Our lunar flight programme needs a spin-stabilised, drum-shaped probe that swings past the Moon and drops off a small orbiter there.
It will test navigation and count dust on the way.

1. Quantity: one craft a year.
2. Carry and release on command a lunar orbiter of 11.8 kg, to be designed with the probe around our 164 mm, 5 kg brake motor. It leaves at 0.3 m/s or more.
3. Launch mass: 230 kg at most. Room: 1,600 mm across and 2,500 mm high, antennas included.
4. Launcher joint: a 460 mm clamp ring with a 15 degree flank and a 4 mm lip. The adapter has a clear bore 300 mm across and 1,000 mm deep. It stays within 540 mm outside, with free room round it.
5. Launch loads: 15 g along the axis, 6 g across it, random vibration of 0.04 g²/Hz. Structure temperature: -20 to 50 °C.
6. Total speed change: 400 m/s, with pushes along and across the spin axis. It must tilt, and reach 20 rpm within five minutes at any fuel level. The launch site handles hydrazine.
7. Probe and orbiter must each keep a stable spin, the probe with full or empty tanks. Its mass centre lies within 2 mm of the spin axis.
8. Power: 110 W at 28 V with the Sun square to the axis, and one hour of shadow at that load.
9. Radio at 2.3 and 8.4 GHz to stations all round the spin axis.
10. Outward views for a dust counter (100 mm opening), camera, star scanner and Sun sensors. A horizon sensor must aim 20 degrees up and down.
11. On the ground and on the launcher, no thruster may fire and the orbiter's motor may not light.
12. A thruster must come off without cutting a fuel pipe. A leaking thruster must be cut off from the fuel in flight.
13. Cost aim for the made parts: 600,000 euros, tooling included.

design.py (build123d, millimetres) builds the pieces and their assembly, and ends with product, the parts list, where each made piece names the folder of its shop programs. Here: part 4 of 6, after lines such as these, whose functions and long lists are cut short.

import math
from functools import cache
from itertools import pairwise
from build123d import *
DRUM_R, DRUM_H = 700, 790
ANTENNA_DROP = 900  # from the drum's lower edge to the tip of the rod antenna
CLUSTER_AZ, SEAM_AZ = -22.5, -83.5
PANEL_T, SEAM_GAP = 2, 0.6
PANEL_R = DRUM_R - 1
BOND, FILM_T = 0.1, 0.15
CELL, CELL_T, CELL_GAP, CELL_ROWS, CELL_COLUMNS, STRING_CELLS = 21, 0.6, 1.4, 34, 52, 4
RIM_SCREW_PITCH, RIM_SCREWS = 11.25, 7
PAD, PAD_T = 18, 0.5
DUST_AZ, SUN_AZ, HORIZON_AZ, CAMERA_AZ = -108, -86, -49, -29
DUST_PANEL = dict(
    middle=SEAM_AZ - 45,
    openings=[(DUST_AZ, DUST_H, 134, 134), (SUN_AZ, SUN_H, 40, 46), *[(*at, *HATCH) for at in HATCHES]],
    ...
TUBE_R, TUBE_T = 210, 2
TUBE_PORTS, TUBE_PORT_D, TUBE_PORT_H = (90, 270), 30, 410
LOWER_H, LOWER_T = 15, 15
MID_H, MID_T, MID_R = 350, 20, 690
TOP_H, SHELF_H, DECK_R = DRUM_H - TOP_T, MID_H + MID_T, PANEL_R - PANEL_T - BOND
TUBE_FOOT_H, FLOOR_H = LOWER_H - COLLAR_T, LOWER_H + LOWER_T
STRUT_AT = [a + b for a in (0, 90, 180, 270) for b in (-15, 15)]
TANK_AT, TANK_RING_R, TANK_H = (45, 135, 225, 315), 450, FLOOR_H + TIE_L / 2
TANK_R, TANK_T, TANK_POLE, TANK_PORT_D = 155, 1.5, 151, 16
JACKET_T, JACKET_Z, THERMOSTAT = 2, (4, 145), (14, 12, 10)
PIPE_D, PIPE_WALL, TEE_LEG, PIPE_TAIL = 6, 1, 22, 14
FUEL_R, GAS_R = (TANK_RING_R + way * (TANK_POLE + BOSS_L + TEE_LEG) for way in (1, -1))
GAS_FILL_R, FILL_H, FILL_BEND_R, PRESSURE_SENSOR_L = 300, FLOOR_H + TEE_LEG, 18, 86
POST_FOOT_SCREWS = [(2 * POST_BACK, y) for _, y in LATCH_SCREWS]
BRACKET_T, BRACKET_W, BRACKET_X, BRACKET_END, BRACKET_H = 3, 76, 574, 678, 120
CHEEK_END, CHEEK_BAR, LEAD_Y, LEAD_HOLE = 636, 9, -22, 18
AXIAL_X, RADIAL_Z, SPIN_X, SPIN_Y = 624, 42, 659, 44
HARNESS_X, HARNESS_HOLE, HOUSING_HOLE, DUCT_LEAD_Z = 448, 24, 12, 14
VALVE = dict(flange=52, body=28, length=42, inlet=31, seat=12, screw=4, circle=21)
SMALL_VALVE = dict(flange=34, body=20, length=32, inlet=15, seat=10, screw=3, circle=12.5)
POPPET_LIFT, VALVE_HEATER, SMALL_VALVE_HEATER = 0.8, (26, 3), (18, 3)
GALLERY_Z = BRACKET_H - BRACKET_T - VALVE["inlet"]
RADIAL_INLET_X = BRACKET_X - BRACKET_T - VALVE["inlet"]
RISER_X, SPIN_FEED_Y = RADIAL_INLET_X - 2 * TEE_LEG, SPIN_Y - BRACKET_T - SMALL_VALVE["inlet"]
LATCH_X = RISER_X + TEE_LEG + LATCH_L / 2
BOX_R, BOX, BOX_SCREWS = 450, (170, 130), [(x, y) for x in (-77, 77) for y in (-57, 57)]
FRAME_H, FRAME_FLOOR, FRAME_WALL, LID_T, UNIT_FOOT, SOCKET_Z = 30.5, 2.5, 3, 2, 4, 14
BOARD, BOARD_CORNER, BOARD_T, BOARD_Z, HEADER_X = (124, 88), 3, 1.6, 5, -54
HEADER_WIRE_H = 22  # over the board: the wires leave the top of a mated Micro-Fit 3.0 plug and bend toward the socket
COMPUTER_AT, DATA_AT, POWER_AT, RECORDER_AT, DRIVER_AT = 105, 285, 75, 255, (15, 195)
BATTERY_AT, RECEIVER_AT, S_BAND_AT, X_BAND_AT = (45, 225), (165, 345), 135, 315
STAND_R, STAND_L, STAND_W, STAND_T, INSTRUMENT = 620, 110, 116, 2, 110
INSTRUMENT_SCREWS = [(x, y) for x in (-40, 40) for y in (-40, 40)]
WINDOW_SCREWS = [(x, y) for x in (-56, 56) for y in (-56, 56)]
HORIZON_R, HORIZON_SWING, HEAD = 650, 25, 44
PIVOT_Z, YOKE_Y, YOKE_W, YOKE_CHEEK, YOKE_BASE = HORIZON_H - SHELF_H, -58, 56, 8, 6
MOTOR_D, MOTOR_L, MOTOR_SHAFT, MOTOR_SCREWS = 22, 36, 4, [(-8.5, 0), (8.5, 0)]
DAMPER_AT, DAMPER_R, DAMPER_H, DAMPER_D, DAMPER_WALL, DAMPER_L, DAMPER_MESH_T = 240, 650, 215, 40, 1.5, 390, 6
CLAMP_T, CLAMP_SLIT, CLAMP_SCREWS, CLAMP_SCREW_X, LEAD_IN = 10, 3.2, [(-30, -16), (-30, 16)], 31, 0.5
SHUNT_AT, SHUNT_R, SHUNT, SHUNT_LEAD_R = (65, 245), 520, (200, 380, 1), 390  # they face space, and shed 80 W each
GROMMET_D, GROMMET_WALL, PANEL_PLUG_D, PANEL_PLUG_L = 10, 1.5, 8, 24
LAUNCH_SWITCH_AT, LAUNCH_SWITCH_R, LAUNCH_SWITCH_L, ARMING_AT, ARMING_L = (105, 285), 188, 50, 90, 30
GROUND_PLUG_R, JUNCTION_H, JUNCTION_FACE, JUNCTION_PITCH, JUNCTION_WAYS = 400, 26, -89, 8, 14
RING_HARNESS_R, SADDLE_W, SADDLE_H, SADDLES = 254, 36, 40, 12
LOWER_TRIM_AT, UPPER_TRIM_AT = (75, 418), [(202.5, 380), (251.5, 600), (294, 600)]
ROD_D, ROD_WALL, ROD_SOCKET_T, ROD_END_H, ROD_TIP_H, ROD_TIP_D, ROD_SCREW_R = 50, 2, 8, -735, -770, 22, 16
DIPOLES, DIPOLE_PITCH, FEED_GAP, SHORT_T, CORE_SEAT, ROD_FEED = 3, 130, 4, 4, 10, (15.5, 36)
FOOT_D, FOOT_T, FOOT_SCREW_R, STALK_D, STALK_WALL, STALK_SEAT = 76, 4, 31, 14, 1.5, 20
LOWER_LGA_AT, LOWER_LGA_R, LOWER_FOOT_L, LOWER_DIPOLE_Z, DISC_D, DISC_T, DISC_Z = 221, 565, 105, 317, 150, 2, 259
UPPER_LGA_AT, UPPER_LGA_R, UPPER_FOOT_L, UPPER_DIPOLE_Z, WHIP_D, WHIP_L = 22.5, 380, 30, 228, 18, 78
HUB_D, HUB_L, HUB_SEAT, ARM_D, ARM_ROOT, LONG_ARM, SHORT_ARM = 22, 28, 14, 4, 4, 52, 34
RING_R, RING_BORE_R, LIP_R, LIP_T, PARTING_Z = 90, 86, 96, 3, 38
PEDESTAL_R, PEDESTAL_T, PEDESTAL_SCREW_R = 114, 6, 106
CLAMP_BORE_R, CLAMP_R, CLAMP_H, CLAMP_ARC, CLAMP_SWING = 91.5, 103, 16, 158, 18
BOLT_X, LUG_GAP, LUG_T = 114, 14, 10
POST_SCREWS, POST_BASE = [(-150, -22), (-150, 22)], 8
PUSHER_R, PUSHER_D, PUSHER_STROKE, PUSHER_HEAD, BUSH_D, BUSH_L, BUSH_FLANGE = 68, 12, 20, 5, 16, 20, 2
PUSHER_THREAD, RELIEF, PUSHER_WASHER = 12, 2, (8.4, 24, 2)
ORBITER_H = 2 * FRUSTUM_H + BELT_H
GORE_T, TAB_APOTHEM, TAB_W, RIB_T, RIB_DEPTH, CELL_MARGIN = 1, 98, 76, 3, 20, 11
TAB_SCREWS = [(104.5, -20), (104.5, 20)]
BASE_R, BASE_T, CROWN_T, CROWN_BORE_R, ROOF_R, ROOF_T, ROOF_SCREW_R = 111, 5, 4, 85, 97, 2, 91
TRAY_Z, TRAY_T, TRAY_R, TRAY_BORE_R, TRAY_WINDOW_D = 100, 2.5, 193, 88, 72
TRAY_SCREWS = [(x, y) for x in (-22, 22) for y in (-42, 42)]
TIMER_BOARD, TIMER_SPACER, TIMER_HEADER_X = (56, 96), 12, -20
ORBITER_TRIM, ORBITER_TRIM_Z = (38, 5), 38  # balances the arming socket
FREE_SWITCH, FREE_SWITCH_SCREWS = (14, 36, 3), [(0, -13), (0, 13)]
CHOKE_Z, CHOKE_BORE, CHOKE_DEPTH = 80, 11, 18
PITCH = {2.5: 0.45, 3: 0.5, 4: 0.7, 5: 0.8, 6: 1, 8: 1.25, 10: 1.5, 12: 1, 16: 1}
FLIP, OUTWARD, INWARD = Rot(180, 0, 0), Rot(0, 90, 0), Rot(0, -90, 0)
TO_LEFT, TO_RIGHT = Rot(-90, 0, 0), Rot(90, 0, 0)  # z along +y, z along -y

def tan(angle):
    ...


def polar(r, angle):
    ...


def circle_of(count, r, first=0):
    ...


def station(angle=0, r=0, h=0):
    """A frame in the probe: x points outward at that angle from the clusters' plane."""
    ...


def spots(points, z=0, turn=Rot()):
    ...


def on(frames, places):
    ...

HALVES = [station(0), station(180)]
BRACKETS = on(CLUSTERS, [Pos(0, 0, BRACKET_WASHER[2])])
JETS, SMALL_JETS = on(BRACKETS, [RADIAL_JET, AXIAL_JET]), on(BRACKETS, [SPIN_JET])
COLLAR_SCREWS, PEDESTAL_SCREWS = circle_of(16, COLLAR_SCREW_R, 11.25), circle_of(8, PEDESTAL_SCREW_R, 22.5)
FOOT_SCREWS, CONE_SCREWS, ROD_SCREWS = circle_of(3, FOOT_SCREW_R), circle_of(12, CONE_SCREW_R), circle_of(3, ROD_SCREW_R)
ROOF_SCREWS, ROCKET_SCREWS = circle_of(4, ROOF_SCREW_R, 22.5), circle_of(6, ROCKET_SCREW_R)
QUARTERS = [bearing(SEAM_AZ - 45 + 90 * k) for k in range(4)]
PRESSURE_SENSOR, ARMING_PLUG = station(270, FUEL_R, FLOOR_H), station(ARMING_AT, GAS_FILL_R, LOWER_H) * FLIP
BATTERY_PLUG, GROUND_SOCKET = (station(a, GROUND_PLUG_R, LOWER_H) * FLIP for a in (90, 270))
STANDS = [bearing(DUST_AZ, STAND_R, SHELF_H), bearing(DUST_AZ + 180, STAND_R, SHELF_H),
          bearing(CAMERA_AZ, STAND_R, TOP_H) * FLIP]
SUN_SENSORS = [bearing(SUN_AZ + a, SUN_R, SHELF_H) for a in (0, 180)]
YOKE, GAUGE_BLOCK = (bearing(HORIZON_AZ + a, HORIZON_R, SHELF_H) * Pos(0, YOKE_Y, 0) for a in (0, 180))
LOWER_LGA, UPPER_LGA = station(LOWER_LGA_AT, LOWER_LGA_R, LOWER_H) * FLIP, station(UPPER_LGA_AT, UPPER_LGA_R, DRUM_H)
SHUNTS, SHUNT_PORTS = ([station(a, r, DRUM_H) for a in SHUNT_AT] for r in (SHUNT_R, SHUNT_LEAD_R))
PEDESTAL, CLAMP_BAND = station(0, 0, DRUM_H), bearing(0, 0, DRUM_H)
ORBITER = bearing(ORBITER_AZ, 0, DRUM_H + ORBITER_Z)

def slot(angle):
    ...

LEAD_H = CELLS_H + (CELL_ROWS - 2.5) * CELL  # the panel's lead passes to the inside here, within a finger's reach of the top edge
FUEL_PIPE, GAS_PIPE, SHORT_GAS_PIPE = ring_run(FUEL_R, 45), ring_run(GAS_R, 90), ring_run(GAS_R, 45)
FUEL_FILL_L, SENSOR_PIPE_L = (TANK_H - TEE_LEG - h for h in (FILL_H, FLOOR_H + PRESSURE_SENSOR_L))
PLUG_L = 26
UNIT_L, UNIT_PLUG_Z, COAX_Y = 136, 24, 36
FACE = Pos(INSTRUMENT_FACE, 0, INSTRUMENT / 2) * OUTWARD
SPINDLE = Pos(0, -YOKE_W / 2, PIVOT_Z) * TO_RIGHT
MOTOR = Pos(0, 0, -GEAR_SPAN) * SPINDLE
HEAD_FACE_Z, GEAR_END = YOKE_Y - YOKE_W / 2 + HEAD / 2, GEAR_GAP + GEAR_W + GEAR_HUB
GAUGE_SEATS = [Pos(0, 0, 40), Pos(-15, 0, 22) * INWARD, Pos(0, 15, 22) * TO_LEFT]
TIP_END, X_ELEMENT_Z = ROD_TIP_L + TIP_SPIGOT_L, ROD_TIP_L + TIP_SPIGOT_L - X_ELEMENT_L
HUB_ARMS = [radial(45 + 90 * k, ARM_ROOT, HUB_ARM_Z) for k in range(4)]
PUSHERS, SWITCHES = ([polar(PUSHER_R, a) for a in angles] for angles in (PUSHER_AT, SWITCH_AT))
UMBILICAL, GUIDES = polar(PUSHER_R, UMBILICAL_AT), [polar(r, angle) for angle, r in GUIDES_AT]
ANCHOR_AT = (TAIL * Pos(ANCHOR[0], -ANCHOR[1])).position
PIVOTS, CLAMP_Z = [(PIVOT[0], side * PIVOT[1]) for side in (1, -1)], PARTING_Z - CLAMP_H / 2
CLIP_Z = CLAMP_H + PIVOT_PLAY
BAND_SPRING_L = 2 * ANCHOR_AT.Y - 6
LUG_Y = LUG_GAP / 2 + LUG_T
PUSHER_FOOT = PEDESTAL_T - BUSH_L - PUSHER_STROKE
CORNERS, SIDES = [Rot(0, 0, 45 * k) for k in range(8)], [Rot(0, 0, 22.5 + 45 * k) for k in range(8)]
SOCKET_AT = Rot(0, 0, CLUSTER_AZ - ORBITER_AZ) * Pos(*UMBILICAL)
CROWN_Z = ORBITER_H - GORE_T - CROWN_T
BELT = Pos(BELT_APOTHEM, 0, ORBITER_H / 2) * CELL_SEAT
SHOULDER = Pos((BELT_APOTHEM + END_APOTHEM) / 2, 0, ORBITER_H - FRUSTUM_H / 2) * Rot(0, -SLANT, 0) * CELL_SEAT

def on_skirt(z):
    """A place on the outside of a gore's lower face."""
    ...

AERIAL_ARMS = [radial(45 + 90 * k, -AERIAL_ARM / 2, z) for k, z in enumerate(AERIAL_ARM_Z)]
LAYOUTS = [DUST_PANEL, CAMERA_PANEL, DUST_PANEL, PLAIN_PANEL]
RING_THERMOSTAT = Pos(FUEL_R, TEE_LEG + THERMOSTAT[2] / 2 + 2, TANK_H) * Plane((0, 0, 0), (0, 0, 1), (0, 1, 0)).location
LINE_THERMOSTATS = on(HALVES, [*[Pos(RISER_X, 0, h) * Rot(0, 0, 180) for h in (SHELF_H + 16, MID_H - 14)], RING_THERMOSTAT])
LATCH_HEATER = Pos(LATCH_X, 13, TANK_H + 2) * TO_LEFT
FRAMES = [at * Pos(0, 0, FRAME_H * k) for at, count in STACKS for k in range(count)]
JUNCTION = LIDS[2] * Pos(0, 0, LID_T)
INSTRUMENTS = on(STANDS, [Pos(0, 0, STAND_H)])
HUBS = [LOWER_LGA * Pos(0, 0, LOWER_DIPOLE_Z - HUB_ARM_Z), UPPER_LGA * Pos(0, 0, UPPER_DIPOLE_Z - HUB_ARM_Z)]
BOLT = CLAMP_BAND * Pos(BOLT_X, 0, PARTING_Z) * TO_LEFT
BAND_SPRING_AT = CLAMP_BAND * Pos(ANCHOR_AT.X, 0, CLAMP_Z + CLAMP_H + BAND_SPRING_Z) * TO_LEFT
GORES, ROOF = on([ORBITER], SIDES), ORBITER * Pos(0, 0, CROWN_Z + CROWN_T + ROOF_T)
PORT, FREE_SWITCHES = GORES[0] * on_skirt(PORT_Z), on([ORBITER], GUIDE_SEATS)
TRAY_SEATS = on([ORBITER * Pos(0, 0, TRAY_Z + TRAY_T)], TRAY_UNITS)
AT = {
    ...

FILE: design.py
    "Rod cap": [station(0, 0, ROD_END_H)],
    "Rod tip": [station(0, 0, -ANTENNA_DROP)],
    "X-band element": [station(0, 0, X_ELEMENT_Z - ANTENNA_DROP)],
    "Lower antenna foot": [LOWER_LGA],
    "Upper antenna foot": [UPPER_LGA],
    "Foot screw": on([LOWER_LGA, UPPER_LGA], spots(FOOT_SCREWS, FOOT_T)),
    "Lower stalk": [LOWER_LGA * Pos(0, 0, LOWER_FOOT_L - STALK_SEAT)],
    "Upper stalk": [UPPER_LGA * Pos(0, 0, UPPER_FOOT_L - STALK_SEAT)],
    "Reflector": [LOWER_LGA * Pos(0, 0, DISC_Z)],
    "Dipole hub": HUBS,
    "Long dipole arm": on(HUBS[:1], HUB_ARMS),
    "Short dipole arm": on(HUBS[1:], HUB_ARMS),
    "Whip": [HUBS[1] * Pos(0, 0, HUB_L)],
    # Release gear
    "Pedestal": [PEDESTAL],
    "Pedestal screw": on([PEDESTAL], spots(PEDESTAL_SCREWS, PEDESTAL_T)),
    "Guide pin": on([PEDESTAL], spots(GUIDES)),
    "Pusher bush": on([PEDESTAL], spots(PUSHERS, PEDESTAL_T)),
    "Push spring": on([PEDESTAL], spots(PUSHERS, PEDESTAL_T + BUSH_FLANGE)),
    "Pusher": on([PEDESTAL], spots(PUSHERS)),
    "Pusher washer": on([PEDESTAL], spots(PUSHERS, PUSHER_FOOT, FLIP)),
    "Pusher nut, thread lock": on([PEDESTAL], spots(PUSHERS, PUSHER_FOOT - PUSHER_WASHER[2], FLIP)),
    "Separation switch": on([PEDESTAL], spots(SWITCHES, PEDESTAL_T)),
    "Switch plunger": on([PEDESTAL], spots(SWITCHES, PEDESTAL_T)),
    "Umbilical plug": on([PEDESTAL], spots([UMBILICAL], PEDESTAL_T)),
    "Band post": [CLAMP_BAND],
    "Band post screw": on([CLAMP_BAND], spots(POST_SCREWS, POST_BASE)),
    "Band pivot": on([CLAMP_BAND], spots(PIVOTS, CLAMP_Z)),
    "Clamp half": on([CLAMP_BAND], [Pos(0, 0, PARTING_Z), Pos(0, 0, PARTING_Z) * FLIP]),
    "Pivot clip": on([CLAMP_BAND], spots(PIVOTS, CLAMP_Z + CLIP_Z)),
    "Spring anchor": on([CLAMP_BAND], spots([(ANCHOR_AT.X, side * ANCHOR_AT.Y) for side in (1, -1)], CLAMP_Z + CLAMP_H)),
    "Band spring": [BAND_SPRING_AT * Pos(0, 0, -BAND_SPRING_L / 2)],
    "Separation bolt cartridge": [BOLT],
    "Separation bolt stud": [BOLT],
    "Keeper nut": [BOLT * Pos(0, 0, z) for z in (LUG_GAP / 2 - 3, -LUG_GAP / 2)],
    "Band nut": [BOLT * Pos(0, 0, -LUG_Y) * FLIP],
    # Orbiter
    "Orbiter base": [ORBITER],
    "Orbiter rib": on(on([ORBITER], CORNERS), [Pos(0, RIB_T / 2, 0) * TO_RIGHT]),
    "Orbiter tray": [ORBITER * Pos(0, 0, TRAY_Z)],
    "Orbiter crown": [ORBITER * Pos(0, 0, CROWN_Z)],
    "Retro motor": [ORBITER],
    "Retro motor screw": on([ORBITER], spots(ROCKET_SCREWS, GORE_T, FLIP)),
    "Umbilical socket": [ORBITER * SOCKET_AT * Pos(0, 0, GORE_T)],
    "Orbiter switch": FREE_SWITCHES,
    "Orbiter switch plunger": FREE_SWITCHES,
    "Orbiter switch screw": on(FREE_SWITCHES, spots(FREE_SWITCH_SCREWS, FREE_SWITCH[2])),
    "Orbiter radio": TRAY_SEATS[:1],
    "Orbiter receiver": TRAY_SEATS[1:2],
    "Orbiter battery": TRAY_SEATS[2:4],
    "Board spacer": on(TRAY_SEATS[4:], spots(TRAY_SCREWS)),
    "Tray screw, thread lock": on(TRAY_SEATS, spots(TRAY_SCREWS, -TRAY_T, FLIP)),
    "Timer board": [TRAY_SEATS[4] * Pos(0, 0, TIMER_SPACER)],
    "Timer screw": on(TRAY_SEATS[4:], spots(TRAY_SCREWS, TIMER_SPACER + BOARD_T)),
    "Port gore": GORES[:1],
    "Orbiter gore": GORES[1:],
    "Orbiter arming socket": [PORT],
    "Socket nut": [PORT * Pos(0, 0, -GORE_T) * FLIP],
    "Orbiter flight plug": [PORT],
    "Orbiter trim weight": [GORES[4] * on_skirt(ORBITER_TRIM_Z) * Pos(0, 0, -GORE_T - 0.05) * FLIP],
    "Belt cells": on(GORES, [BELT]),
    "Shoulder cells": on(GORES, [SHOULDER]),
    "Gore screw, thread lock": on(GORES, spots(TAB_SCREWS, ORBITER_H) + spots(TAB_SCREWS, 0, FLIP)),
    "Orbiter roof": [ORBITER * Pos(0, 0, CROWN_Z + CROWN_T)],
    "Roof screw, thread lock": on([ROOF], spots(ROOF_SCREWS)),
    "Aerial base": [ROOF],
    "Aerial mast": [ROOF],
    "Aerial choke": [ROOF * Pos(0, 0, CHOKE_Z)],
    "Aerial arm": on([ROOF], AERIAL_ARMS),
}


# ---------------------------------------------------------------- words for the product

def made(folder, material, finish):
    return {"folder": folder, "material": material, "finish": finish}


def standard(name):
    """Screws and nuts are stainless A4-80, set with thread lock."""
    return {"bought": name, "material": "stainless steel 316", "finish": "stainless steel"}


def bought(name, grams, finish, material, **more):
    return {"bought": name, "grams": grams, "finish": finish, "material": material, **more}


def threads(d, points, z0, z1, male=False, frame=Pos()):
    return [{"male": male, "d": d, "pitch": PITCH[d], "from": point(frame, x, y, z0), "to": point(frame, x, y, z1)} for x, y in points]


def point(frame, x=0, y=0, z=0):
    return [round(v, 3) for v in (frame * Pos(x, y, z)).position]


def way(frame, x=0, y=0, z=0):
    return [round(v, 6) for v in ((frame * Pos(x, y, z)).position - frame.position).normalized()]


def every(*pieces):
    return [f"{piece}-{k + 1}" for piece in pieces for k in range(len(AT[piece]))]


def share(piece, k, parts):
    """The copies of a piece that belong to the k-th of so many like units."""
    count = len(AT[piece]) // parts
    return every(piece)[k * count:(k + 1) * count]


def place_of(copy):
    piece, _, number = copy.rpartition("-")
    return AT[piece][int(number) - 1]


def put(copies, own=(0, 0, 1), travel=60):
    """Steps for copies that each come from a way given in their own frame; those from one way share a step."""
    steps = {}
    for copy in copies:
        steps.setdefault(tuple(round(v, 5) + 0.0 for v in way(place_of(copy), *own)), []).append(copy)
    return [{"put": names, "from": list(source), "travel": travel} for source, names in steps.items()]


def singly(steps):
    return [{**step, "put": [copy]} for step in steps for copy in step["put"]]


def bring(copies, source, travel):
    return [{"put": copies, "from": list(source), "travel": travel}]


def group(name, first, *steps):
    return [{"group": name, "steps": [{"put": first}, *[step for some in steps for step in some]]}]


def pairs(first, second, how):
    """Joins each of the first copies to the one of the second that it belongs to."""
    return [[copy, second[k * len(second) // len(first)], how] for k, copy in enumerate(first)]


ALLOY, SHEET, TITANIUM, STAINLESS, LAMINATE = "aluminium 6061-T6", "aluminium 5052-H32", "titanium grade 2", "stainless steel 304", "phenolic laminate"
BARE, PALE, CREAM, WHITE, BLACK = "aluminium", "#b4cca4 paint", "#d3dcae paint", "#eef0e6 paint", "#141810 paint"
AMBER, AMBER_FILM, PALE_FILM, BRONZE_FILM, PAD_GOLD = "#cf8410 paint", "#cf8410 plastic", "#b4cca4 plastic", "#7c5a14 paint", "#ead67c plastic"
CELLS, DARK_METAL, DARK_GREEN, OLIVE, BROWN, GREEN = "#0d1209 plastic", "blackened steel", "#24402a paint", "#6f8f45 paint", "brown plastic", "green plastic"
TEE = "butt-weld tee for 6 mm tube"
DIAPHRAGM = "propellant tank diaphragm 307 mm, EPDM, with its titanium retaining ring"
FILM = "self-adhesive polyimide film 0.15 mm, 1097 x 715"
THERMOSTATS = "with thermostat, on at 10 C, and cut-out at 40 C"
JET_VALVE = "thruster solenoid valve 28 V 14 W, normally shut, 23 N class"
SPIN_VALVE = "thruster solenoid valve 28 V 7 W, normally shut, 3 N class"
BEARING = "flanged ball bearing F688, 8 x 16 x 5, dry lubricated"
STEPPER = "unipolar stepper gearmotor 22 mm, 28 V 2 W, planetary 64:1, 0.2 N m, with absolute encoder"
SWITCH = "sealed plunger switch M10, 28 V 5 A, with return spring"
SAFETY_SWITCH = "sealed flanged plunger switch 28 V 5 A, closed when free, with return spring"
PYRO_BOLT = "pyrotechnic separation bolt M6, 28 V 5 A initiator"
INSTRUMENT_THREADS, WINDOW_THREADS = threads(4, INSTRUMENT_SCREWS, 0, 8), threads(3, WINDOW_SCREWS, 0, -6, frame=FACE)

ABOVE, BELOW, OUTSIDE, BEHIND = (0, 0, 1), (0, 0, -1), (1, 0, 0), (-1, 0, 0)
PANELS = ["Dust panel-1", "Camera panel-1", "Dust panel-2", "Plain panel-1"]
FILMS = ["Dust panel film-1", "Camera panel film-1", "Dust panel film-2", "Plain panel film-1"]
CELL_FIELDS = ["Dust panel cells-1", "Camera panel cells-1", "Dust panel cells-2", "Plain panel cells-1"]
PANEL_PADS = [(copy, k) for piece, kind in (("Bypass diode", "diodes"), ("Terminal pad", "terminals"))
              for copy, k in zip(every(piece), [k for k, layout in enumerate(LAYOUTS) for _ in layout[kind]])]
ALL_GORES = every("Port gore", "Orbiter gore")
SEAL_PLATES = every("Jet seal plate", "Spin seal plate")
BOARDS = every("Processor board", "Power board", "Outlet board", "Driver board")
HOUSINGS, SIDES_OF_HOUSINGS = every("Upper housing", "Lower housing"), every("Upper housing side", "Lower housing side")


def outward(angle):
    return way(station(angle), 1)


def slip_in(copies, angle, drop, aside=0):
    """Copies that come in between two decks, beside what stands in their way, and are then set down."""
    sidestep = [[aside * v for v in outward(angle + 90)]] if aside else []
    return {"put": copies, "path": [[0, 0, drop], *sidestep, [480 * v for v in outward(angle)]]}


def structure_steps():
    steps = [{"put": ["Launcher ring-1"]}, *put(["Thrust tube-1"]), *singly(put(every("Collar"), travel=820)),
             *put(every("Launcher switch"), travel=820), *put(every("Launcher switch screw")), *put(every("Tube grommet"), travel=20)]
    for k, deck in enumerate(("Lower deck", "Equipment deck")):
        steps += [*put(every(deck), OUTSIDE, 320), *singly(put(share("Collar screw, thread lock", k, 3))), *put(share("Splice", k, 3)), *put(share("Splice screw, thread lock", k, 3))]
    return [*steps, *put(every("Shelf grommet"))]


def tank_steps(k):
    halves, bosses, tees = (share(piece, k, 4) for piece in ("Tank half", "Tank boss", "Tank tee"))
    return [*group(f"tank {k + 1}", halves[1:], put([f"Tank diaphragm-{k + 1}", f"Diaphragm ring-{k + 1}"], BELOW, 120), put(halves[:1]), put(bosses),
                   put(share("Tank jacket", k, 4), travel=200), put(share("Tank post", k, 4)), put(tees, BELOW)),
            *bring([f"@tank {k + 1}"], outward(TANK_AT[k]), 500), *put(share("Lower tank screw", k, 4)),
            *put(share("Post shim", k, 4), (0, 1, 0), 60), *put(share("Upper tank screw", k, 4))]


def feed_steps():
    steps = [*tank_steps(0), *put(["Gas pipe-1"], OUTSIDE, 750), *tank_steps(1), *put(["Gas pipe-2"], OUTSIDE, 750), *tank_steps(2),
             *put(["Short gas pipe-1"], OUTSIDE, 750), *put(["Service tee-3"], travel=500), *bring(["Short gas pipe-2"], outward(315), 600),
             *bring(["Gas pipe-3"], outward(315), 750), *tank_steps(3),
             slip_in(["Gas fill pipe-1"], 270, 40), *put(["Fill valve-2"])]
    for k, angle in enumerate(STRUT_AT):
        steps += [*group(f"strut {k + 1}", [f"Strut-{k + 1}"], put(share("Strut eye", k, 8), BELOW), put(every("Clevis")[k::8], BELOW),
                         put(every("Strut bolt, thread lock")[k::8])), *bring([f"@strut {k + 1}"], outward(angle), 480)]
        steps += [slip_in(share("Clevis screw", k, 16), angle, 40), *put(share("Clevis screw", k + 8, 16), travel=40)]
    steps += [slip_in([copy], LOWER_TRIM_AT[0], 30) for copy in ("Trim weight-1", *every("Weight screw")[6:9])]
    for k in (0, 1):
        ring_tee, riser_tee = share("Feed tee", k, 2)
        steps += [*group(f"feed {k + 1}", [f"Latch valve-{k + 1}"], put([f"Filter-{k + 1}"], BELOW), put([ring_tee], BELOW), put([riser_tee], BELOW),
                         put([f"Small valve heater-{k + 5}"]), put([f"Valve post-{k + 1}"], BELOW), put(share("Latch screw, thread lock", k, 2), travel=20)),
                  *bring([f"@feed {k + 1}"], outward(180 * k), 300),
                  *[slip_in([screw], 180 * k, 20, y) for screw, (_, y) in zip(share("Post screw, thread lock", k, 2), POST_FOOT_SCREWS)]]
    for k in range(8):
        steps += bring([f"Fuel pipe-{k + 1}"], outward(45 * k + 22.5), 120)
    steps += [*put(["Fill valve-1", "Arming plug-1", "Battery plug-1", "Ground socket-1"]), *put(["Pressure sensor-1"], OUTSIDE, 80), *singly(put(every("Fitting screw"), travel=20))]
    for k, (angle, drop) in enumerate(((90, "Fuel fill pipe-1"), (270, "Sensor pipe-1"))):
        steps += [*bring([f"Service tee-{k + 1}"], outward(angle), 80), *bring([drop], outward(angle), 80)]
    steps += [*put(every("Deck tie"), OUTSIDE), *put(every("Lower tie screw")), *put(every("Tie shim"), OUTSIDE), *put(every("Upper tie screw"))]
    return [*steps, *put(every("Lower riser"), travel=260), *put(every("Upper riser"), travel=200), *put(every("Pipe bush"), travel=520),
            *put(every("Line thermostat"), OUTSIDE, 20)]


def equipment_steps():
    steps = [*[slip_in([saddle], 360 * (k + 0.25) / SADDLES, 20) for k, saddle in enumerate(every("Harness saddle"))],
             *group("damper", ["Damper tube-1"], put(["Damper mesh-1"], travel=220), put(every("Damper cap")),
                    put(["Damper plug-1"]), [{"put": every("Damper liquid"), "in_place": "poured"}], put(["Damper plug-2"])),
             *put(["Damper clamp-1"], travel=30), *put(every("Damper foot screw")[:2], travel=30), *bring(["@damper"], ABOVE, 300),
             *put(["Damper clamp screw-1"], travel=25), slip_in(["Damper clamp-2"], DAMPER_AT, -143),
             *[slip_in([screw], DAMPER_AT, -16, -y) for screw, (_, y) in zip(every("Damper foot screw")[2:], CLAMP_SCREWS)], *put(["Damper clamp screw-2"], travel=25)]
    for k, board in enumerate(BOARDS):
        steps += [*group(f"frame {k + 1}", [f"Board frame-{k + 1}"], put([f"Connector-{k + 1}"]), put([f"Connector nut-{k + 1}"], travel=20),
                         put([board]), put(share("Board screw", k, len(BOARDS)))),
                  *bring([f"@frame {k + 1}"], ABOVE, 450)]
    steps += [*put(every("Frame lid"), travel=450), *put(["Junction box-1"], travel=450),
              *put(every("Long stack screw", "Middle stack screw", "Short stack screw"), travel=120),
              *put(every("Battery", "Receiver", "S-band transmitter", "X-band transmitter", "Data recorder"), travel=450), *put(every("Unit screw"), travel=150),
              *put(["Arming relay-1"], travel=450)]
    for k, unit in enumerate(every("Dust counter", "Star scanner", "Navigation camera")):
        window = put([f"Window frame-{k + 1}"]) + put(share("Window screw", k, 2)) if k < 2 else []
        steps += group(f"instrument {k + 1}", [f"Instrument stand-{k + 1}"], put([unit]), put(share("Instrument screw, thread lock", k, 3), travel=80), window)
    steps += [*bring(["@instrument 1", "@instrument 2"], ABOVE, 450), *put(every("Stand screw, thread lock")[:8]),
              *put(every("Sun sensor"), travel=100), *put(every("Sun sensor screw"))]
    rings = [[f"Bearing outer ring-{k}", f"Bearing inner ring-{k}"] for k in (1, 2)]
    return [*steps, *group("horizon head", ["Sensor spindle-1"], put(["Horizon sensor-1"], BELOW), put(every("Head screw"), travel=100),
                           put(rings[1], BELOW, 100)),
            *group("horizon unit", ["Sensor yoke-1"], put(["Stop pin-1"]), put(["Stepper motor-1", "Stepper shaft-1"], BELOW, 100),
                   put(every("Motor screw")), bring(["@horizon head"], way(YOKE, 0, 1), 100), put(rings[0]),
                   put(["Sensor wheel-1"]), put(["Sensor pinion-1"]), put(every("Gear set screw, thread lock"), travel=30)),
            *bring(["@horizon unit"], ABOVE, 150), *put(["Accelerometer block-1"], travel=100), *put(every("Yoke screw")),
            *put(every("Accelerometer"), travel=20), *put(["Damper counterweight-1"]), *put(every("Weight screw")[4:6], travel=24)]


def injector_steps():
    """Each injector goes through the furnace with its feed tube, its seal plate and the standoffs; a small one with its heat barrier.
    No piece of a thruster is coated, since a bath would poison its catalyst: the hot pieces take their dark oxide in the test firing."""
    carriers = [share("Standoff", k, len(JETS)) for k in range(len(JETS))] + [[copy] for copy in every("Heat barrier")]
    return [step for j, (injector, carrier, disc) in enumerate(zip(every("Injector", "Small injector"), carriers, SEAL_PLATES), 1)
            for step in group(f"injector {j}", [disc], put(carrier), put([f"Feed tube-{j}"]), put([injector]))]


def cluster_steps(k):
    """The valves and pipes are welded on a jig first; the thrusters follow with their seals."""
    frame, steps, piped, fitted = BRACKETS[k], [], [], []
    for j, shield in ((2 * k + 1, f"Radial shield-{k + 1}"), (2 * k + 2, f"Axial shield-{k + 1}")):
        steps += group(f"jet {j}", [f"Chamber-{j}"], put([f"Bed plate-{j}"], BELOW), put([f"Catalyst-{j}"], BELOW), put([f"Bed heater-{j}"], BELOW),
                       bring([f"@injector {j}"], way(JETS[j - 1], z=-1), 60), put([shield], travel=110),
                       put([f"Jet orifice-{j}"], BELOW), put([f"Feed seal-{j}"], BELOW))
        piped += [*group(f"valve {j}", [f"Jet valve-{j}", f"Jet poppet-{j}"], put([f"Valve heater-{j}"])),
                  *bring([f"@valve {j}"], way(frame, 1 if j % 2 == 0 else -1), 120)]
        fitted += [*bring([f"@jet {j}"], way(JETS[j - 1], z=1), 130), *put(share("Jet screw", j - 1, 8), travel=110)]
    j = k + 9
    steps += group(f"jet {j}", [f"Small chamber-{k + 1}"], put([f"Small catalyst-{k + 1}"], BELOW), bring([f"@injector {j}"], way(frame, 0, -1), 60),
                   put([f"Spin orifice-{k + 1}"], BELOW), put([f"Small heater-{k + 1}"]), put([f"Feed seal-{j}"], BELOW))
    piped += [*group(f"valve {j}", [f"Spin valve-{k + 1}", f"Spin poppet-{k + 1}"], put([f"Small valve heater-{k + 1}"])),
              *bring([f"@valve {j}"], way(frame, 1), 80)]
    fitted += [*bring([f"@jet {j}"], way(frame, 0, 1), 60), *put(share("Spin jet screw", k, 4), travel=80), *put([f"Bracket grommet-{k + 1}"], travel=10)]
    for copy in (f"Axial pipe-{k + 1}", *share("Cluster tee", k, 4), f"Spin pipe-{k + 1}"):
        piped += bring([copy], way(frame, -1), 220)
    up, cheeks = way(frame, z=1), share("Bracket cheek", k, 4)
    return [*steps, *group(f"cluster {k + 1}", [f"Cluster bracket-{k + 1}"], put(cheeks[:1], BELOW), put(cheeks[1:]), piped, fitted,
                           put(share("Bracket washer", k, 4), BELOW)),
            *bring([f"@cluster {k + 1}"], up, 120), *put(share("Bracket screw, thread lock", k, 4), travel=40),
            *group(f"housing {k + 1}", [HOUSINGS[k]], put([SIDES_OF_HOUSINGS[2 * k]], BELOW), put([SIDES_OF_HOUSINGS[2 * k + 1]]),
                   put(every("Housing grommet")[k:k + 1], travel=20), put(every("Housing cover")[k:k + 1], travel=20)),
            *bring([f"@housing {k + 1}"], up, 250), *put(share("Housing screw, thread lock", k, 4), travel=30)]


def top_deck_steps():
    return [*singly(put(every("Top deck"), travel=120)), *singly(put(share("Collar screw, thread lock", 2, 3))), *put(every("Splice")[4:]), *put(share("Splice screw, thread lock", 2, 3)),
            *bring(["@instrument 3"], way(STANDS[2], 1), 200), *put(every("Stand screw, thread lock")[8:], travel=30),
            *put(["Camera counterweight-1", *every("Trim weight")[1:]], travel=40), *put(every("Weight screw")[:4] + every("Weight screw")[9:], travel=30),
            *put(every("Heat blanket"), BELOW, 150), *put(every("Shunt resistor")), *put(every("Top blanket")),
            *put(every("Harness grommet"), travel=30),
            *[step for k in range(4) for step in cluster_steps(k)], *bring(every("Cable duct"), ABOVE, 200)]


def antenna_steps():
    lower, upper = (way(frame, z=1) for frame in (LOWER_LGA, UPPER_LGA))
    sleeves, steps, stack = every("Dipole sleeve"), [], []
    for k, mast in enumerate(every("Rod mast", "Mast head")):
        steps += group(f"mast {k + 1}", [mast], put(sleeves[max(2 * k - 1, 0):2 * k + 1], BELOW))
    for k in range(DIPOLES, 0, -1):
        stack += [*put([f"Gap spacer-{k}"], BELOW, 480), *bring([f"@mast {k}"], BELOW, 480)]
    return [*steps, *group("rod tip", ["Rod tip-1"], put(["X-band element-1"], travel=160)),
            *group("rod antenna", ["Rod socket-1"], bring([f"@mast {DIPOLES + 1}"], BELOW, 60), put(["Rod feed-1"]), put(["Mast core-1"], BELOW, 120), stack,
                   put(["Mast short-1"], BELOW), put(["Radome-1"], BELOW, 480), put(["Rod cap-1"], BELOW), bring(["@rod tip"], BELOW, 60)),
            *group("rod and cone", ["Antenna cone-1"], bring(["@rod antenna"], BELOW, 80), put(["Rod washer-1"], travel=240),
                   put(every("Socket screw, thread lock"), travel=230)),
            *bring(["@rod and cone"], BELOW, 100), *put(["Cone ring-1"], BELOW, 900), *put(every("Cone screw, thread lock"), travel=20),
            *group("lower antenna", ["Lower stalk-1"], put(["Reflector-1"]), put(["Lower antenna foot-1"], BELOW), put(["Dipole hub-1"]), put(every("Long dipole arm"))),
            *group("upper antenna", ["Upper stalk-1"], put(["Upper antenna foot-1"], BELOW), put(["Dipole hub-2"]), put(every("Short dipole arm")), put(["Whip-1"])),
            *bring(["@lower antenna"], lower, 100), *bring(["@upper antenna"], upper, 100), *singly(put(every("Foot screw"), travel=20)),
            *put(every("Deck grommet"), travel=20)]


def array_steps():
    """A panel is held off at the top while its plug is mated, and is screwed fast before the next one comes."""
    steps = put(every("Seam pad"), OUTSIDE, 20)
    for k, quarter in enumerate(QUARTERS):
        trim = share("Hatch cover", k // 2, 2) if k % 2 == 0 else every("Window sill") if k == 1 else []
        screws = share("Rim screw", k, 4)
        steps += [*group(f"panel {k + 1}", [PANELS[k]], put([f"Panel plug-{k + 1}"]), put([FILMS[k]], OUTSIDE), put([CELL_FIELDS[k]], OUTSIDE),
                         bring([copy for copy, panel in PANEL_PADS if panel == k], way(quarter, 1), 20), put(trim, OUTSIDE, 20),
                         put(every("Panel rib") if k == 1 else [], travel=20), put([f"Lower band-{k + 1}"], OUTSIDE)),
                  *bring([f"@panel {k + 1}"], way(quarter, *polar(1, DUST_AZ - DUST_PANEL["middle"])), 120), *put(screws[:RIM_SCREWS], travel=30),
                  *put([f"Upper band-{k + 1}"], OUTSIDE), *put(screws[RIM_SCREWS:], travel=30)]
    return steps


def orbiter_steps():
    fittings = {0: put(["Orbiter arming socket-1"]) + put(["Socket nut-1"], travel=30), 4: put(["Orbiter trim weight-1"], travel=20)}
    return [*[step for k, gore in enumerate(ALL_GORES)
              for step in group(f"gore {k + 1}", [gore], put([f"Belt cells-{k + 1}", f"Shoulder cells-{k + 1}"]), fittings.get(k, []))],
            *group("aerial", ["Aerial mast-1"], put(["Aerial choke-1"], travel=100), put(every("Aerial arm"), travel=80), put(["Aerial base-1"], BELOW),
                   put(["Orbiter roof-1"], BELOW)),
            *group("orbiter", ["Orbiter base-1"], put(["Orbiter rib-1"], OUTSIDE), bring(["Orbiter tray-1"], way(ORBITER, -1), 320),
                   bring(["Orbiter crown-1"], way(ORBITER, -1), 100), put(every("Orbiter rib")[1:], OUTSIDE, 120),
                   put(["Umbilical socket-1"], BELOW), put(every("Orbiter switch", "Orbiter switch plunger"), travel=340), put(every("Orbiter switch screw")),
                   put(["Retro motor-1"], travel=360), put(every("Retro motor screw")),
                   put(every("Orbiter radio", "Orbiter receiver", "Orbiter battery"), OUTSIDE, 150), put(every("Board spacer"), travel=20), put(every("Tray screw, thread lock"), travel=15),
                   put(["Timer board-1"], OUTSIDE, 150), put(every("Timer screw"), travel=20),
                   [step for k in range(8) for step in bring([f"@gore {k + 1}"], way(GORES[k], 1), 140)], put(every("Gore screw, thread lock"), travel=40),
                   bring(["@aerial"], ABOVE, 40), put(every("Roof screw, thread lock")))]


def release_steps():
    steps = [*group("pedestal", ["Pedestal-1"], put(every("Guide pin")), put(every("Pusher bush")), put(every("Push spring")), put(every("Pusher"), travel=140),
                    put(every("Pusher washer")), put(every("Pusher nut, thread lock")), put(every("Separation switch", "Switch plunger")), put(["Umbilical plug-1"]),
                    put(["Pedestal grommet-1"])),
             *bring(["@pedestal"], ABOVE, 120), *put(every("Pedestal screw")),
             *group("band post", ["Band post-1"], put(every("Band pivot"))), *bring(["@band post"], ABOVE, 80), *put(every("Band post screw")),
             *orbiter_steps(), *bring(["@orbiter"], ABOVE, 120)]
    for k, side in enumerate((1, -1)):
        swing = {"at": point(CLAMP_BAND, *PIVOTS[k]), "axis": [0, 0, side], "angle": CLAMP_SWING}
        steps.append({"put": [f"Clamp half-{k + 1}"], "turn": swing, "path": [[0, 0, 19], [250 * v for v in way(CLAMP_BAND, 0, side)]]})
    return [*steps, *put(every("Pivot clip"), BEHIND, 20), *put(every("Spring anchor"), travel=16), *bring(["Band spring-1"], way(CLAMP_BAND, -1), 60),
            *bring(every("Keeper nut"), way(CLAMP_BAND, 1), 40), *put(every("Separation bolt cartridge", "Separation bolt stud")), *put(["Band nut-1"], travel=20),
            *put(["Orbiter flight plug-1"], travel=20)]


def joins():
    ring_tees = ["Feed tee-1", "Tank tee-1", "Service tee-1", "Tank tee-3", "Feed tee-3", "Tank tee-5", "Service tee-2", "Tank tee-7"]
    gas_tees = ["Tank tee-2", "Tank tee-4", "Tank tee-6", "Service tee-3", "Tank tee-8"]
    gas_pipes = ["Gas pipe-1", "Gas pipe-2", "Short gas pipe-1", "Short gas pipe-2", "Gas pipe-3"]
    halves, feed, tees, valves = every("Tank half"), every("Feed tee"), every("Cluster tee"), every("Jet valve")
    # The standoffs and the tanks' girths are welded by electron beam; the retaining ring keeps its heat off the diaphragm.
    welded = [(every("Collar", "Launcher ring"), ["Thrust tube-1"]), (halves[::2], halves[1::2]), (every("Tank boss"), halves),
              (every("Diaphragm ring"), halves[1::2]),
              (every("Tank tee"), every("Tank boss")), (every("Fuel pipe"), ring_tees), (every("Fuel pipe"), ring_tees[1:] + ring_tees[:1]),
              (gas_pipes, gas_tees), (gas_pipes, gas_tees[1:] + gas_tees[:1]), (["Service tee-3", "Fill valve-2"], ["Gas fill pipe-1"]),
              (["Service tee-1", "Fill valve-1"], ["Fuel fill pipe-1"]), (["Service tee-2", "Pressure sensor-1"], ["Sensor pipe-1"]),
              (every("Filter"), feed[::2]), (every("Filter"), every("Latch valve")),
              (every("Latch valve"), feed[1::2]), (every("Upper riser"), feed[1::2]), (every("Lower riser"), feed[1::2]),
              (every("Upper riser", "Lower riser"), tees[1::2]), (tees[::2], tees[1::2]), (tees[::2], valves[::2]), (every("Axial pipe"), tees[::2]),
              (every("Axial pipe"), valves[1::2]), (every("Spin pipe"), tees[1::2]), (every("Spin pipe"), every("Spin valve")),
              (every("Injector"), every("Chamber")), (every("Bed plate"), every("Chamber")),
              (every("Small injector"), every("Small chamber")), (every("Heat barrier"), every("Small injector")),
              (every("Jet orifice", "Spin orifice"), SEAL_PLATES), (every("Standoff"), every("Chamber")),
              (every("Bracket cheek"), every("Cluster bracket")),
              (["Collar-1"], ["Launcher ring-1"]), (SIDES_OF_HOUSINGS, HOUSINGS), (every("Damper cap"), ["Damper tube-1"]), (["Reflector-1"], ["Lower stalk-1"]),
              *[(every("Orbiter rib"), every(piece)) for piece in ("Orbiter base", "Orbiter tray", "Orbiter crown")]]
    brazed = [(every("Feed tube"), every("Injector", "Small injector")), (SEAL_PLATES, every("Feed tube")), (every("Standoff"), every("Jet seal plate"))]
    masts = every("Rod mast", "Mast head")
    soldered = [(every("Dipole sleeve")[::2], masts[:-1]), (every("Dipole sleeve")[1::2], masts[1:]), ([masts[0], "Mast core-1"], ["Mast short-1"]),
                (["Mast head-1", "Mast core-1"], ["Rod feed-1"]), (every("Aerial arm", "Aerial choke"), ["Aerial mast-1"])]
    clamped = [(every("Damper clamp"), ["Damper tube-1"]), (every("Bed heater", "Small heater"), every("Chamber", "Small chamber"))]
    crimped = [(every("Radial shield"), every("Jet seal plate")[::2]), (every("Axial shield"), every("Jet seal plate")[1::2])]
    glued = [(every("Strut eye"), every("Strut")), (every("Heat blanket"), every("Lower deck")), (FILMS, PANELS), (CELL_FIELDS, FILMS),
             ([copy for copy, _ in PANEL_PADS], [FILMS[k] for _, k in PANEL_PADS]), (every("Hatch cover"), every("Dust panel film")),
             (every("Panel rib", "Window sill"), ["Camera panel film-1"]), (every("Lower band"), PANELS),
             (every("Seam pad"), [f"Equipment deck-{k}" for k in (2, 1, 1, 2)]), (every("Top blanket"), ["Top deck-1"]),
             (every("Tank jacket"), halves), (every("Line thermostat"), [pipe for k in (1, 2) for pipe in (*[f"Upper riser-{k}"] * 2, f"Fuel pipe-{4 * k - 3}")]),
             (every("Pipe bush"), ["Equipment deck-1"]), (every("Cable duct"), every("Top deck")),
             (every("Harness saddle"), every("Equipment deck")), (["Arming relay-1", *every("Shelf grommet")], ["Equipment deck-1"]),
             (every("Shunt resistor"), every("Top deck")),
             (every("Panel plug"), PANELS), (every("Tube grommet"), ["Thrust tube-1"]), (every("Harness grommet"), every("Top deck", "Lower deck")),
             (every("Bracket washer"), every("Cluster bracket")), (every("Housing cover"), every("Upper housing side")[::2]),
             (every("Valve heater", "Small valve heater"), every("Jet valve", "Spin valve", "Latch valve")),
             (every("Bracket grommet"), every("Cluster bracket")), (every("Housing grommet"), every("Upper housing")),
             (["Mast head-1", "Rod feed-1", "Radome-1"], ["Rod socket-1"]), (["Radome-1", "Rod mast-1", "Rod tip-1"], ["Rod cap-1"]),
             (every("Bearing outer ring"), ["Sensor yoke-1"]), (every("Damper mesh"), ["Damper tube-1"]),
             (every("Dipole sleeve"), every("Gap spacer")), (["X-band element-1"], ["Rod tip-1"]),
             (every("Lower stalk", "Upper stalk"), every("Lower antenna foot", "Upper antenna foot")), (every("Dipole hub"), every("Lower stalk", "Upper stalk")),
             (every("Long dipole arm", "Short dipole arm"), every("Dipole hub")), (["Whip-1"], ["Dipole hub-2"]), (every("Pusher bush"), ["Pedestal-1"]),
             (every("Deck grommet", "Pedestal grommet"), ["Lower deck-2", "Top deck-1", "Top deck-1", "Top deck-2", "Pedestal-1"]),
             (every("Belt cells"), ALL_GORES), (every("Shoulder cells"), ALL_GORES), (["Orbiter trim weight-1"], ALL_GORES[4:5]),
             (["Aerial mast-1", "Orbiter roof-1"], ["Aerial base-1"])]
    pressed = [(every("Band pivot"), ["Band post-1"]), (every("Guide pin"), ["Pedestal-1"]), (["Stop pin-1"], ["Sensor yoke-1"]),
               (every("Bearing inner ring"), ["Sensor spindle-1"])]
    return [join for how, lists in (("weld", welded), ("braze", brazed), ("solder", soldered), ("glue", glued), ("press", pressed),
                                    ("clamp", clamped), ("crimp", crimped)) for a, b in lists for join in pairs(a, b, how)]


JET_NAMES = [f"{kind} jet {k + 1}" for k in range(4) for kind in ("radial", "axial")] + [f"spin jet {k + 1}" for k in range(4)]
VALVES, POPPETS = every("Jet valve", "Spin valve"), every("Jet poppet", "Spin poppet")
ORBITER_PIECES = [piece for piece in list(AT)[list(AT).index("Orbiter base"):] if piece != "Orbiter switch plunger"]
BAND_OPEN = {"far jaw": CLAMP_SWING, "near jaw": CLAMP_SWING}


def firing(*jets):
    return {jet: POPPET_LIFT * (jet in jets) for jet in JET_NAMES}


# ---------------------------------------------------------------- harness

def lead(d, finish, *corners, body="probe", first=None, last=None):
    """A cable along straight runs between the corners, which are rounded; its first or last run may lie on another body."""
    corners = [Vector(*corner) for corner in corners]
    runs = [b - a for a, b in pairwise(corners)]
    turns = [0, *[tan(a.get_angle(b) / 2) for a, b in pairwise(runs)], 0]
    radii = [min(5 * d, 0.9 * run.length / max(a + b, 0.01)) for run, a, b in zip(runs, turns, turns[1:])]
    back = [0, *[turn * min(a, b) for turn, a, b in zip(turns[1:], radii, radii[1:])], 0]
    through = []
    for k, run in enumerate(runs):
        along, carrier = run.normalized(), (first if k == 0 else last if k == len(runs) - 1 else None) or body
        ends = [corners[k] + along * back[k], corners[k + 1] - along * back[k + 1]]
        if (ends[1] - ends[0]).length < 2 * d and 0 < k < len(runs) - 1:
            ends = [(ends[0] + ends[1]) / 2]
        through += [[carrier, [round(v, 2) for v in end], [round(v, 4) for v in along]] for end in ends]
    return {"d": d, "finish": finish, "through": through}


def spot(angle, r, h):
    return point(station(angle, r, h))


def arc(frame, start, end, r, z):
    """Corners on the shorter way round from one angle to the other."""
    sweep = (end - start + 180) % 360 - 180
    count = max(1, round(abs(sweep) / 15))
    return [point(frame, *polar(r, start + sweep * k / count), z) for k in range(count + 1)]


def ring(start, end, lane):
    """The way through the saddles of the equipment deck, in one of sixteen lanes."""
    return arc(station(), start, end, RING_HARNESS_R + 7 * (lane % 4 - 1.5), SHELF_H + 11 + 8 * (lane // 4 % 4))


def frame_plug(angle, level=0, y=0, z=0):
    return [point(slot(angle), -BOX[0] / 2 - PLUG_L - out, y, FRAME_H * level + SOCKET_Z + z) for out in (0, 25)]


def unit_plug(angle, y=0):
    return [point(slot(angle), -UNIT_L / 2 - PLUG_L - out, y, UNIT_PLUG_Z) for out in (0, 35)]


def coax_plug(angle, side=1):
    return [point(slot(angle), -UNIT_L / 2 - 14 - out, side * COAX_Y, UNIT_PLUG_Z + 20) for out in (0, 45)]


def to_frame(start, angle, lane, level=0):
    return [*ring(start, angle, lane), *reversed(frame_plug(angle, level))]


def junction_way(number):
    """The last run of a lead into one of the junction box's ways."""
    row, column = divmod(number, JUNCTION_WAYS)
    return [point(JUNCTION, JUNCTION_FACE - out, JUNCTION_PITCH * (column - (JUNCTION_WAYS - 1) / 2), 5 + JUNCTION_PITCH * row) for out in (45, 0)]


def to_junction(start, number):
    return [*ring(start, POWER_AT, number), *junction_way(number)]


def from_junction(end, number):
    return to_junction(end, number)[::-1]


def harness_hole(k, h, x=0, y=0):
    """Over the equipment deck to the harness hole of that side, and along it to the height h."""
    half = HALVES[k % 2]
    return [point(half, 320 + x, y, SHELF_H + 32 + x), point(half, HARNESS_X + x, y, SHELF_H + 32 + x), point(half, HARNESS_X + x, y, h)]


def to_underside(k, plug, angle, r, y=0):
    """Down the harness hole of that side, and over the lower deck to a socket that is reached from below."""
    side = 1 if (angle - 180 * k) % 360 < 180 else -1
    return [*harness_hole(k, FLOOR_H + 14, -4, 5 * side), *arc(station(), angle - 70 * side, angle - 12 * side, r, FLOOR_H + 14),
            *[point(plug, 0, y, -ARMING_L - up) for up in (45, 0)]]

def panel_cables():
    """Each has a loop of slack, so that its plug is mated before the panel is set on the decks."""
    found = []
    for k, quarter in enumerate(QUARTERS):
        angle, plug = SEAM_AZ - CLUSTER_AZ - 45 + 90 * k, PANEL_R - PANEL_T - PANEL_PLUG_L
        slack = [(plug, LEAD_H), (plug - 35, LEAD_H), (plug - 40, LEAD_H - 130), (plug - 90, LEAD_H - 130), (plug - 95, LEAD_H), (plug - 140, LEAD_H)]
        rest = [point(quarter, RING_HARNESS_R + 50, 0, SHELF_H + 140), *(junction_way(28 + k) if abs(angle - POWER_AT) < 15 else to_junction(angle, 28 + k))]
        found.append(lead(3.5, POWER_WIRE, *[point(quarter, r, 0, h) for r, h in slack], *rest))
    return found


def battery_cables():
    """The packs are in series: the first one's plus and the second one's minus go to the junction box, and the link between
    the two runs through the battery plug."""
    found = []
    for k, (angle, outer, inner) in enumerate(zip(BATTERY_AT, (POWER_WIRE, RETURN_WIRE), (RETURN_WIRE, POWER_WIRE))):
        found += [lead(3.5, outer, *unit_plug(angle, 5), *to_junction(angle, 24 + k)), lead(2, SIGNAL_WIRE, *unit_plug(angle), *to_junction(angle, 26 + k)),
                  lead(3.5, inner, *unit_plug(angle, -5), *ring(angle, 180 * k, 9), *to_underside(k, BATTERY_PLUG, 90, GAS_FILL_R + 45, 3 - 6 * k))]
    return [*found, lead(4, POWER_WIRE, *from_junction(180, 23), *to_underside(1, GROUND_SOCKET, 270, GAS_FILL_R + 45))]


def power_cables():
    frames = [(angle, level) for angle, levels in ((COMPUTER_AT, 3), (DATA_AT, 2), *[(a, 1) for a in DRIVER_AT]) for level in range(levels)]
    found = [lead(5, BUS_WIRE, *frame_plug(angle, level), *to_junction(angle, number)) for (angle, level), number in zip(frames, (13, 12, 11, 0, 1, 2, 10))]
    found += [lead(4, BUS_WIRE, *unit_plug(angle), *to_junction(angle, number))
              for angle, number in zip((*RECEIVER_AT, S_BAND_AT, X_BAND_AT, RECORDER_AT), (9, 3, 8, 4, 5))]
    for level, number in ((0, 35), (1, 34)):  # the trunks of the power board and the outlet board
        plug, way_in = frame_plug(POWER_AT, level)[0], junction_way(number)[1]
        back = Vector(outward(POWER_AT)) * (12 * level - 62)
        found.append(lead(7, BUS_WIRE, plug, Vector(plug) + back * 0.65, Vector(way_in) + back * 0.65 - Vector(outward(POWER_AT)) * (PLUG_L - 4), way_in))
    for k, (angle, shunt, port) in enumerate(zip(SHUNT_AT, SHUNTS, SHUNT_PORTS)):
        start = junction_way(32 + k)[::-1] if abs(angle - POWER_AT) < 15 else from_junction(angle, 32 + k)
        found.append(lead(3.5, POWER_WIRE, *start, spot(angle, RING_HARNESS_R + 55, SHELF_H + 150), point(port, z=-80), point(port, z=12), point(shunt, -SHUNT[0] / 2, 0, 12)))
    top = BOARD_Z + BOARD_T
    return [*panel_cables(), *battery_cables(), *found,
            *[lead(2, BUS_WIRE, point(frame, 8 - BOX[0] / 2, 0, SOCKET_Z + 4), point(frame, -BOARD[0] / 2 - 6, 0, SOCKET_Z + 4),
                   *[point(frame, x, 0, top + HEADER_WIRE_H) for x in (-BOARD[0] / 2 - 6, HEADER_X)], point(frame, HEADER_X, 0, top))
              for frame in FRAMES]]


def diode_tabs():
    """Two welded tabs join each bypass diode to the cells above and below it."""
    return [lead(0.4, "silver", point(pad, side * (PAD / 2 - 1), 0, PAD_T), point(pad, side * (CELL / 2 + 2), 0, CELL_T + BOND))
            for pad in AT["Bypass diode"] for side in (1, -1)]


def sensor_cables():
    def between_units(angle):
        return [spot(angle, BOX_R + 110, SHELF_H + 25), spot(angle, RING_HARNESS_R + 60, SHELF_H + 25)]

    def corridor(angle, lane, to, level):
        return [*between_units(angle), *to_frame(angle, to, lane, level)]

    found = []
    for unit, azimuth, number in zip(INSTRUMENTS, (DUST_AZ, DUST_AZ + 180, CAMERA_AZ), (14, 22, 15)):
        run = [point(unit, x, 0, 25) for x in (-76, RING_HARNESS_R + 40 - STAND_R)]
        found.append(lead(4, SIGNAL_WIRE, *run, *to_junction(azimuth - CLUSTER_AZ - 4, number)))
    for sensor, angle, to in zip(SUN_SENSORS, (300, 120), (DATA_AT, COMPUTER_AT)):
        found.append(lead(3, SIGNAL_WIRE, point(sensor, -42, 0, 25), point(sensor, -65, 0, 25), *corridor(angle, 6, to, 0)))
    head = YOKE * SPINDLE * Pos(0, 0, HEAD_FACE_Z - HEAD / 2)
    found.append(lead(2.5, SIGNAL_WIRE, point(head, -34), point(head, -50), point(head, -62, 22), point(head, -82, 22), *corridor(330, 5, DATA_AT, 1)[1:],
                      first="horizon head"))
    for finish, z, lane, to in ((BUS_WIRE, 10, 9, DRIVER_AT[0]), (SIGNAL_WIRE, 4, 4, DATA_AT)):
        found.append(lead(3, finish, *[point(YOKE * MOTOR, -x, 0, z - YOKE_CHEEK - MOTOR_L) for x in (MOTOR_D / 2, 45)], *corridor(330, lane, to, 0)))
    for k, seat in enumerate(on([GAUGE_BLOCK], GAUGE_SEATS)):
        found.append(lead(2.5, SIGNAL_WIRE, point(seat, z=22), point(seat, z=40), *between_units(150), *to_junction(150, 19 + k)))
    return found


def through_deck(k, h, x=0, y=0):
    """From the driver of that side to the harness hole, and along it to the height h."""
    return [*frame_plug(DRIVER_AT[k % 2], 0, x / 2, y / 2), *harness_hole(k, h, x, y)]


def cluster_cables(k):
    wall, side = BRACKET_X, LEAD_Y
    runs = [[(wall - 38, -18, RADIAL_Z), (wall - 38, -45, RADIAL_Z)],
            [(AXIAL_X, -18, 82), (AXIAL_X, -33, 82), (wall + 18, side - 4, 82), (wall - 25, side - 4, 82)],
            [(SPIN_X, 16, GALLERY_Z + 14), (SPIN_X, 16, 111), (SPIN_X, -33, 104), (wall + 18, side - 3, 91), (wall - 25, side - 3, 91)],
            [(wall + 30, 0, RADIAL_Z + 20.6), (wall + 30, 0, 78), (wall + 30, side + 2, 79), (wall + 12, side + 2, 81), (wall - 25, side + 2, 81)],
            [(AXIAL_X - 20.6, 0, 150), (wall + 8, 0, 150), (wall + 20, -46, 135), (wall + 22, -46, 92), (wall + 12, side, 86), (wall - 25, side, 86)],
            [(SPIN_X - 12.5, 76, GALLERY_Z), (wall + 20, 76, GALLERY_Z), (wall + 16, 30, 102), (wall + 16, side + 3, 100), (wall + 7, side + 3, 91),
             (wall - 25, side + 3, 91)]]
    up = 1 if k < 2 else -1
    found = []
    for run, (x, y) in zip(runs, circle_of(6, 4.5)):
        rise = through_deck(k, DRUM_H + 35 if k < 2 else LOWER_H - 35, x + 2.5 * up, y)
        found.append(lead(2, POWER_WIRE, *[point(BRACKETS[k], *corner) for corner in run], *reversed(rise)))
    return found


def feed_cables():
    found = [lead(3, POWER_WIRE, *through_deck(k, 290, 0, 8), point(half, HARNESS_X + 25, 18, 280), point(half, LATCH_X - 20, 18, 280),
                  point(half, LATCH_X, 0, 280), point(half, LATCH_X, 0, TANK_H + 52)) for k, half in enumerate(HALVES)]
    gauge = [point(PRESSURE_SENSOR, x, y, 30) for x, y in ((-60, -70), (-60, 0), (-20, 0))]
    return [*found, lead(3, SIGNAL_WIRE, *through_deck(1, FLOOR_H + 30, 0, -8), *arc(station(), 195, 255, FUEL_R - 10, FLOOR_H + 30), *gauge)]


TRACE_D = 1.2
ON_PIPE, OVER_TEE = (PIPE_D + TRACE_D) / 2 + 0.05, 5.3


def cluster_heating(k):
    """A lead to the radial valve's heater, and heating wire along the pipes to the other two."""
    frame, end = BRACKETS[k], BRACKET_X - BRACKET_T - VALVE["length"] - VALVE_HEATER[1]
    low, bend, floor = GALLERY_Z - ON_PIPE, RISER_X - TEE_LEG - PIPE_TAIL, BRACKET_H - BRACKET_T - VALVE["length"] - VALVE_HEATER[1] / 2
    feed = [*from_junction(180 * (k % 2), 36 + k), *harness_hole(k, *((DRUM_H + 44, 0, -7) if k < 2 else (LOWER_H - 44, 0, 7))), point(frame, end - 8, -7, RADIAL_Z)]
    axial = [(end + 1.5, -OVER_TEE, RADIAL_Z + 11.8), (end + 1.5, -OVER_TEE, GALLERY_Z), (RADIAL_INLET_X + 10, -OVER_TEE, GALLERY_Z),
             (RADIAL_INLET_X + 20, -ON_PIPE, GALLERY_Z), (AXIAL_X - 22, -ON_PIPE, GALLERY_Z), (AXIAL_X - 22, -ON_PIPE, floor), (AXIAL_X - 12.5, -ON_PIPE, floor)]
    riser = [(ON_PIPE, SHELF_H + 21)] if k < 2 else [(ON_PIPE, MID_H - 19), (ON_PIPE, TANK_H + 18), (OVER_TEE, TANK_H + 8), (OVER_TEE, TANK_H - 8), (ON_PIPE, TANK_H - 18)]
    cap = SPIN_Y - BRACKET_T - SMALL_VALVE["length"] - SMALL_VALVE_HEATER[1] / 2
    spin = [(RISER_X - ON_PIPE, 0, GALLERY_Z - 14), (RISER_X - 12, 0, low), *[(bend + x, SPIN_FEED_Y / 2 + y, low) for x, y in
            (polar(SPIN_FEED_Y / 2, a) for a in (-90, -135, 180, 135, 90))], (SPIN_X - 16, SPIN_FEED_Y, low), (SPIN_X - 16, cap, low), (SPIN_X - 8.2, cap, low)]
    return [lead(2, POWER_WIRE, *feed, point(frame, end, -7, RADIAL_Z)), lead(TRACE_D, HEATING_WIRE, *[point(frame, *corner) for corner in axial]),
            lead(TRACE_D, HEATING_WIRE, *[point(HALVES[k % 2], RISER_X - off, 0, h) for off, h in riser], *[point(frame, *corner) for corner in spin])]


def ring_heating(half, side):
    """Heating wire from the ring's thermostat along a quarter of the fuel ring; one way round, it goes on down the service pipe."""
    _, angle, radius, _ = FUEL_PIPE
    straight, corners = TEE_LEG + PIPE_TAIL, [point(half * RING_THERMOSTAT, ON_PIPE, 0, side * THERMOSTAT[2] / 2)]
    for k in (0, 1):
        tee = half * Rot(0, 0, side * angle * k) * Pos(FUEL_R, 0, TANK_H)
        if k or side < 0:
            corners += [point(tee, 0, side * y, z) for y, z in ((-18, ON_PIPE), (-8, OVER_TEE), (8, OVER_TEE), (18, ON_PIPE))]
        corners += [point(tee, x - radius, side * (straight + y), ON_PIPE) for x, y in (polar(radius, angle * j / 6) for j in range(1, 7))]
    tee = half * Rot(0, 0, side * 2 * angle) * Pos(FUEL_R, 0, TANK_H)
    drop = [(OVER_TEE, -12, 2), (OVER_TEE, 0, -8), (ON_PIPE, 0, -18), (ON_PIPE, 0, -TEE_LEG - (FUEL_FILL_L if half is HALVES[0] else SENSOR_PIPE_L))]
    return lead(TRACE_D, HEATING_WIRE, *corners, *[point(tee, *corner) for corner in (drop if side > 0 else [(0, 4.5, ON_PIPE)])])


def heater_cables():
    found = [cable for k in range(4) for cable in cluster_heating(k)]
    for k, half in enumerate(HALVES):
        upper, lower, on_ring = LINE_THERMOSTATS[3 * k:3 * k + 3]
        face, latch = THERMOSTAT[0], half * LATCH_HEATER * Pos(0, 0, SMALL_VALVE_HEATER[1])
        found += [lead(2, POWER_WIRE, *from_junction(180 * k, 16 + k), point(upper, 175), point(upper, face)),
                  lead(3, POWER_WIRE, *from_junction(180 * k, 40 + k), *harness_hole(k, MID_H - 14, 7, 0), point(lower, face)),
                  lead(2, POWER_WIRE, point(lower, 8, -6), point(lower, 8, -40), point(latch, -4, 0, 24), point(latch, -4)),
                  lead(2, POWER_WIRE, point(latch, 4), point(latch, 4, 0, 13), point(on_ring, 36, -35), point(on_ring, 36), point(on_ring, face)),
                  ring_heating(half, 1), ring_heating(half, -1)]
        for side in (1, -1):
            tank = half * Rot(0, 0, side * TANK_AT[0]) * Pos(TANK_RING_R, 0, TANK_H)
            for x in (0.1, -0.1):
                toward = Vector(x, -0.8 * side, 0.6).normalized()
                found.append(lead(2, POWER_WIRE, point(lower, 11, -6 * side, 20 * x), point(lower, 11, -25 * side, 20 * x),
                                  *[point(tank, *toward * (TANK_R + JACKET_T + out)) for out in (30, 0)]))
    return found


def into_tube(port, y, h, start=RING_HARNESS_R + 45):
    return [point(station(port), r, y, TUBE_PORT_H + h) for r in (start, TUBE_R - 50)]
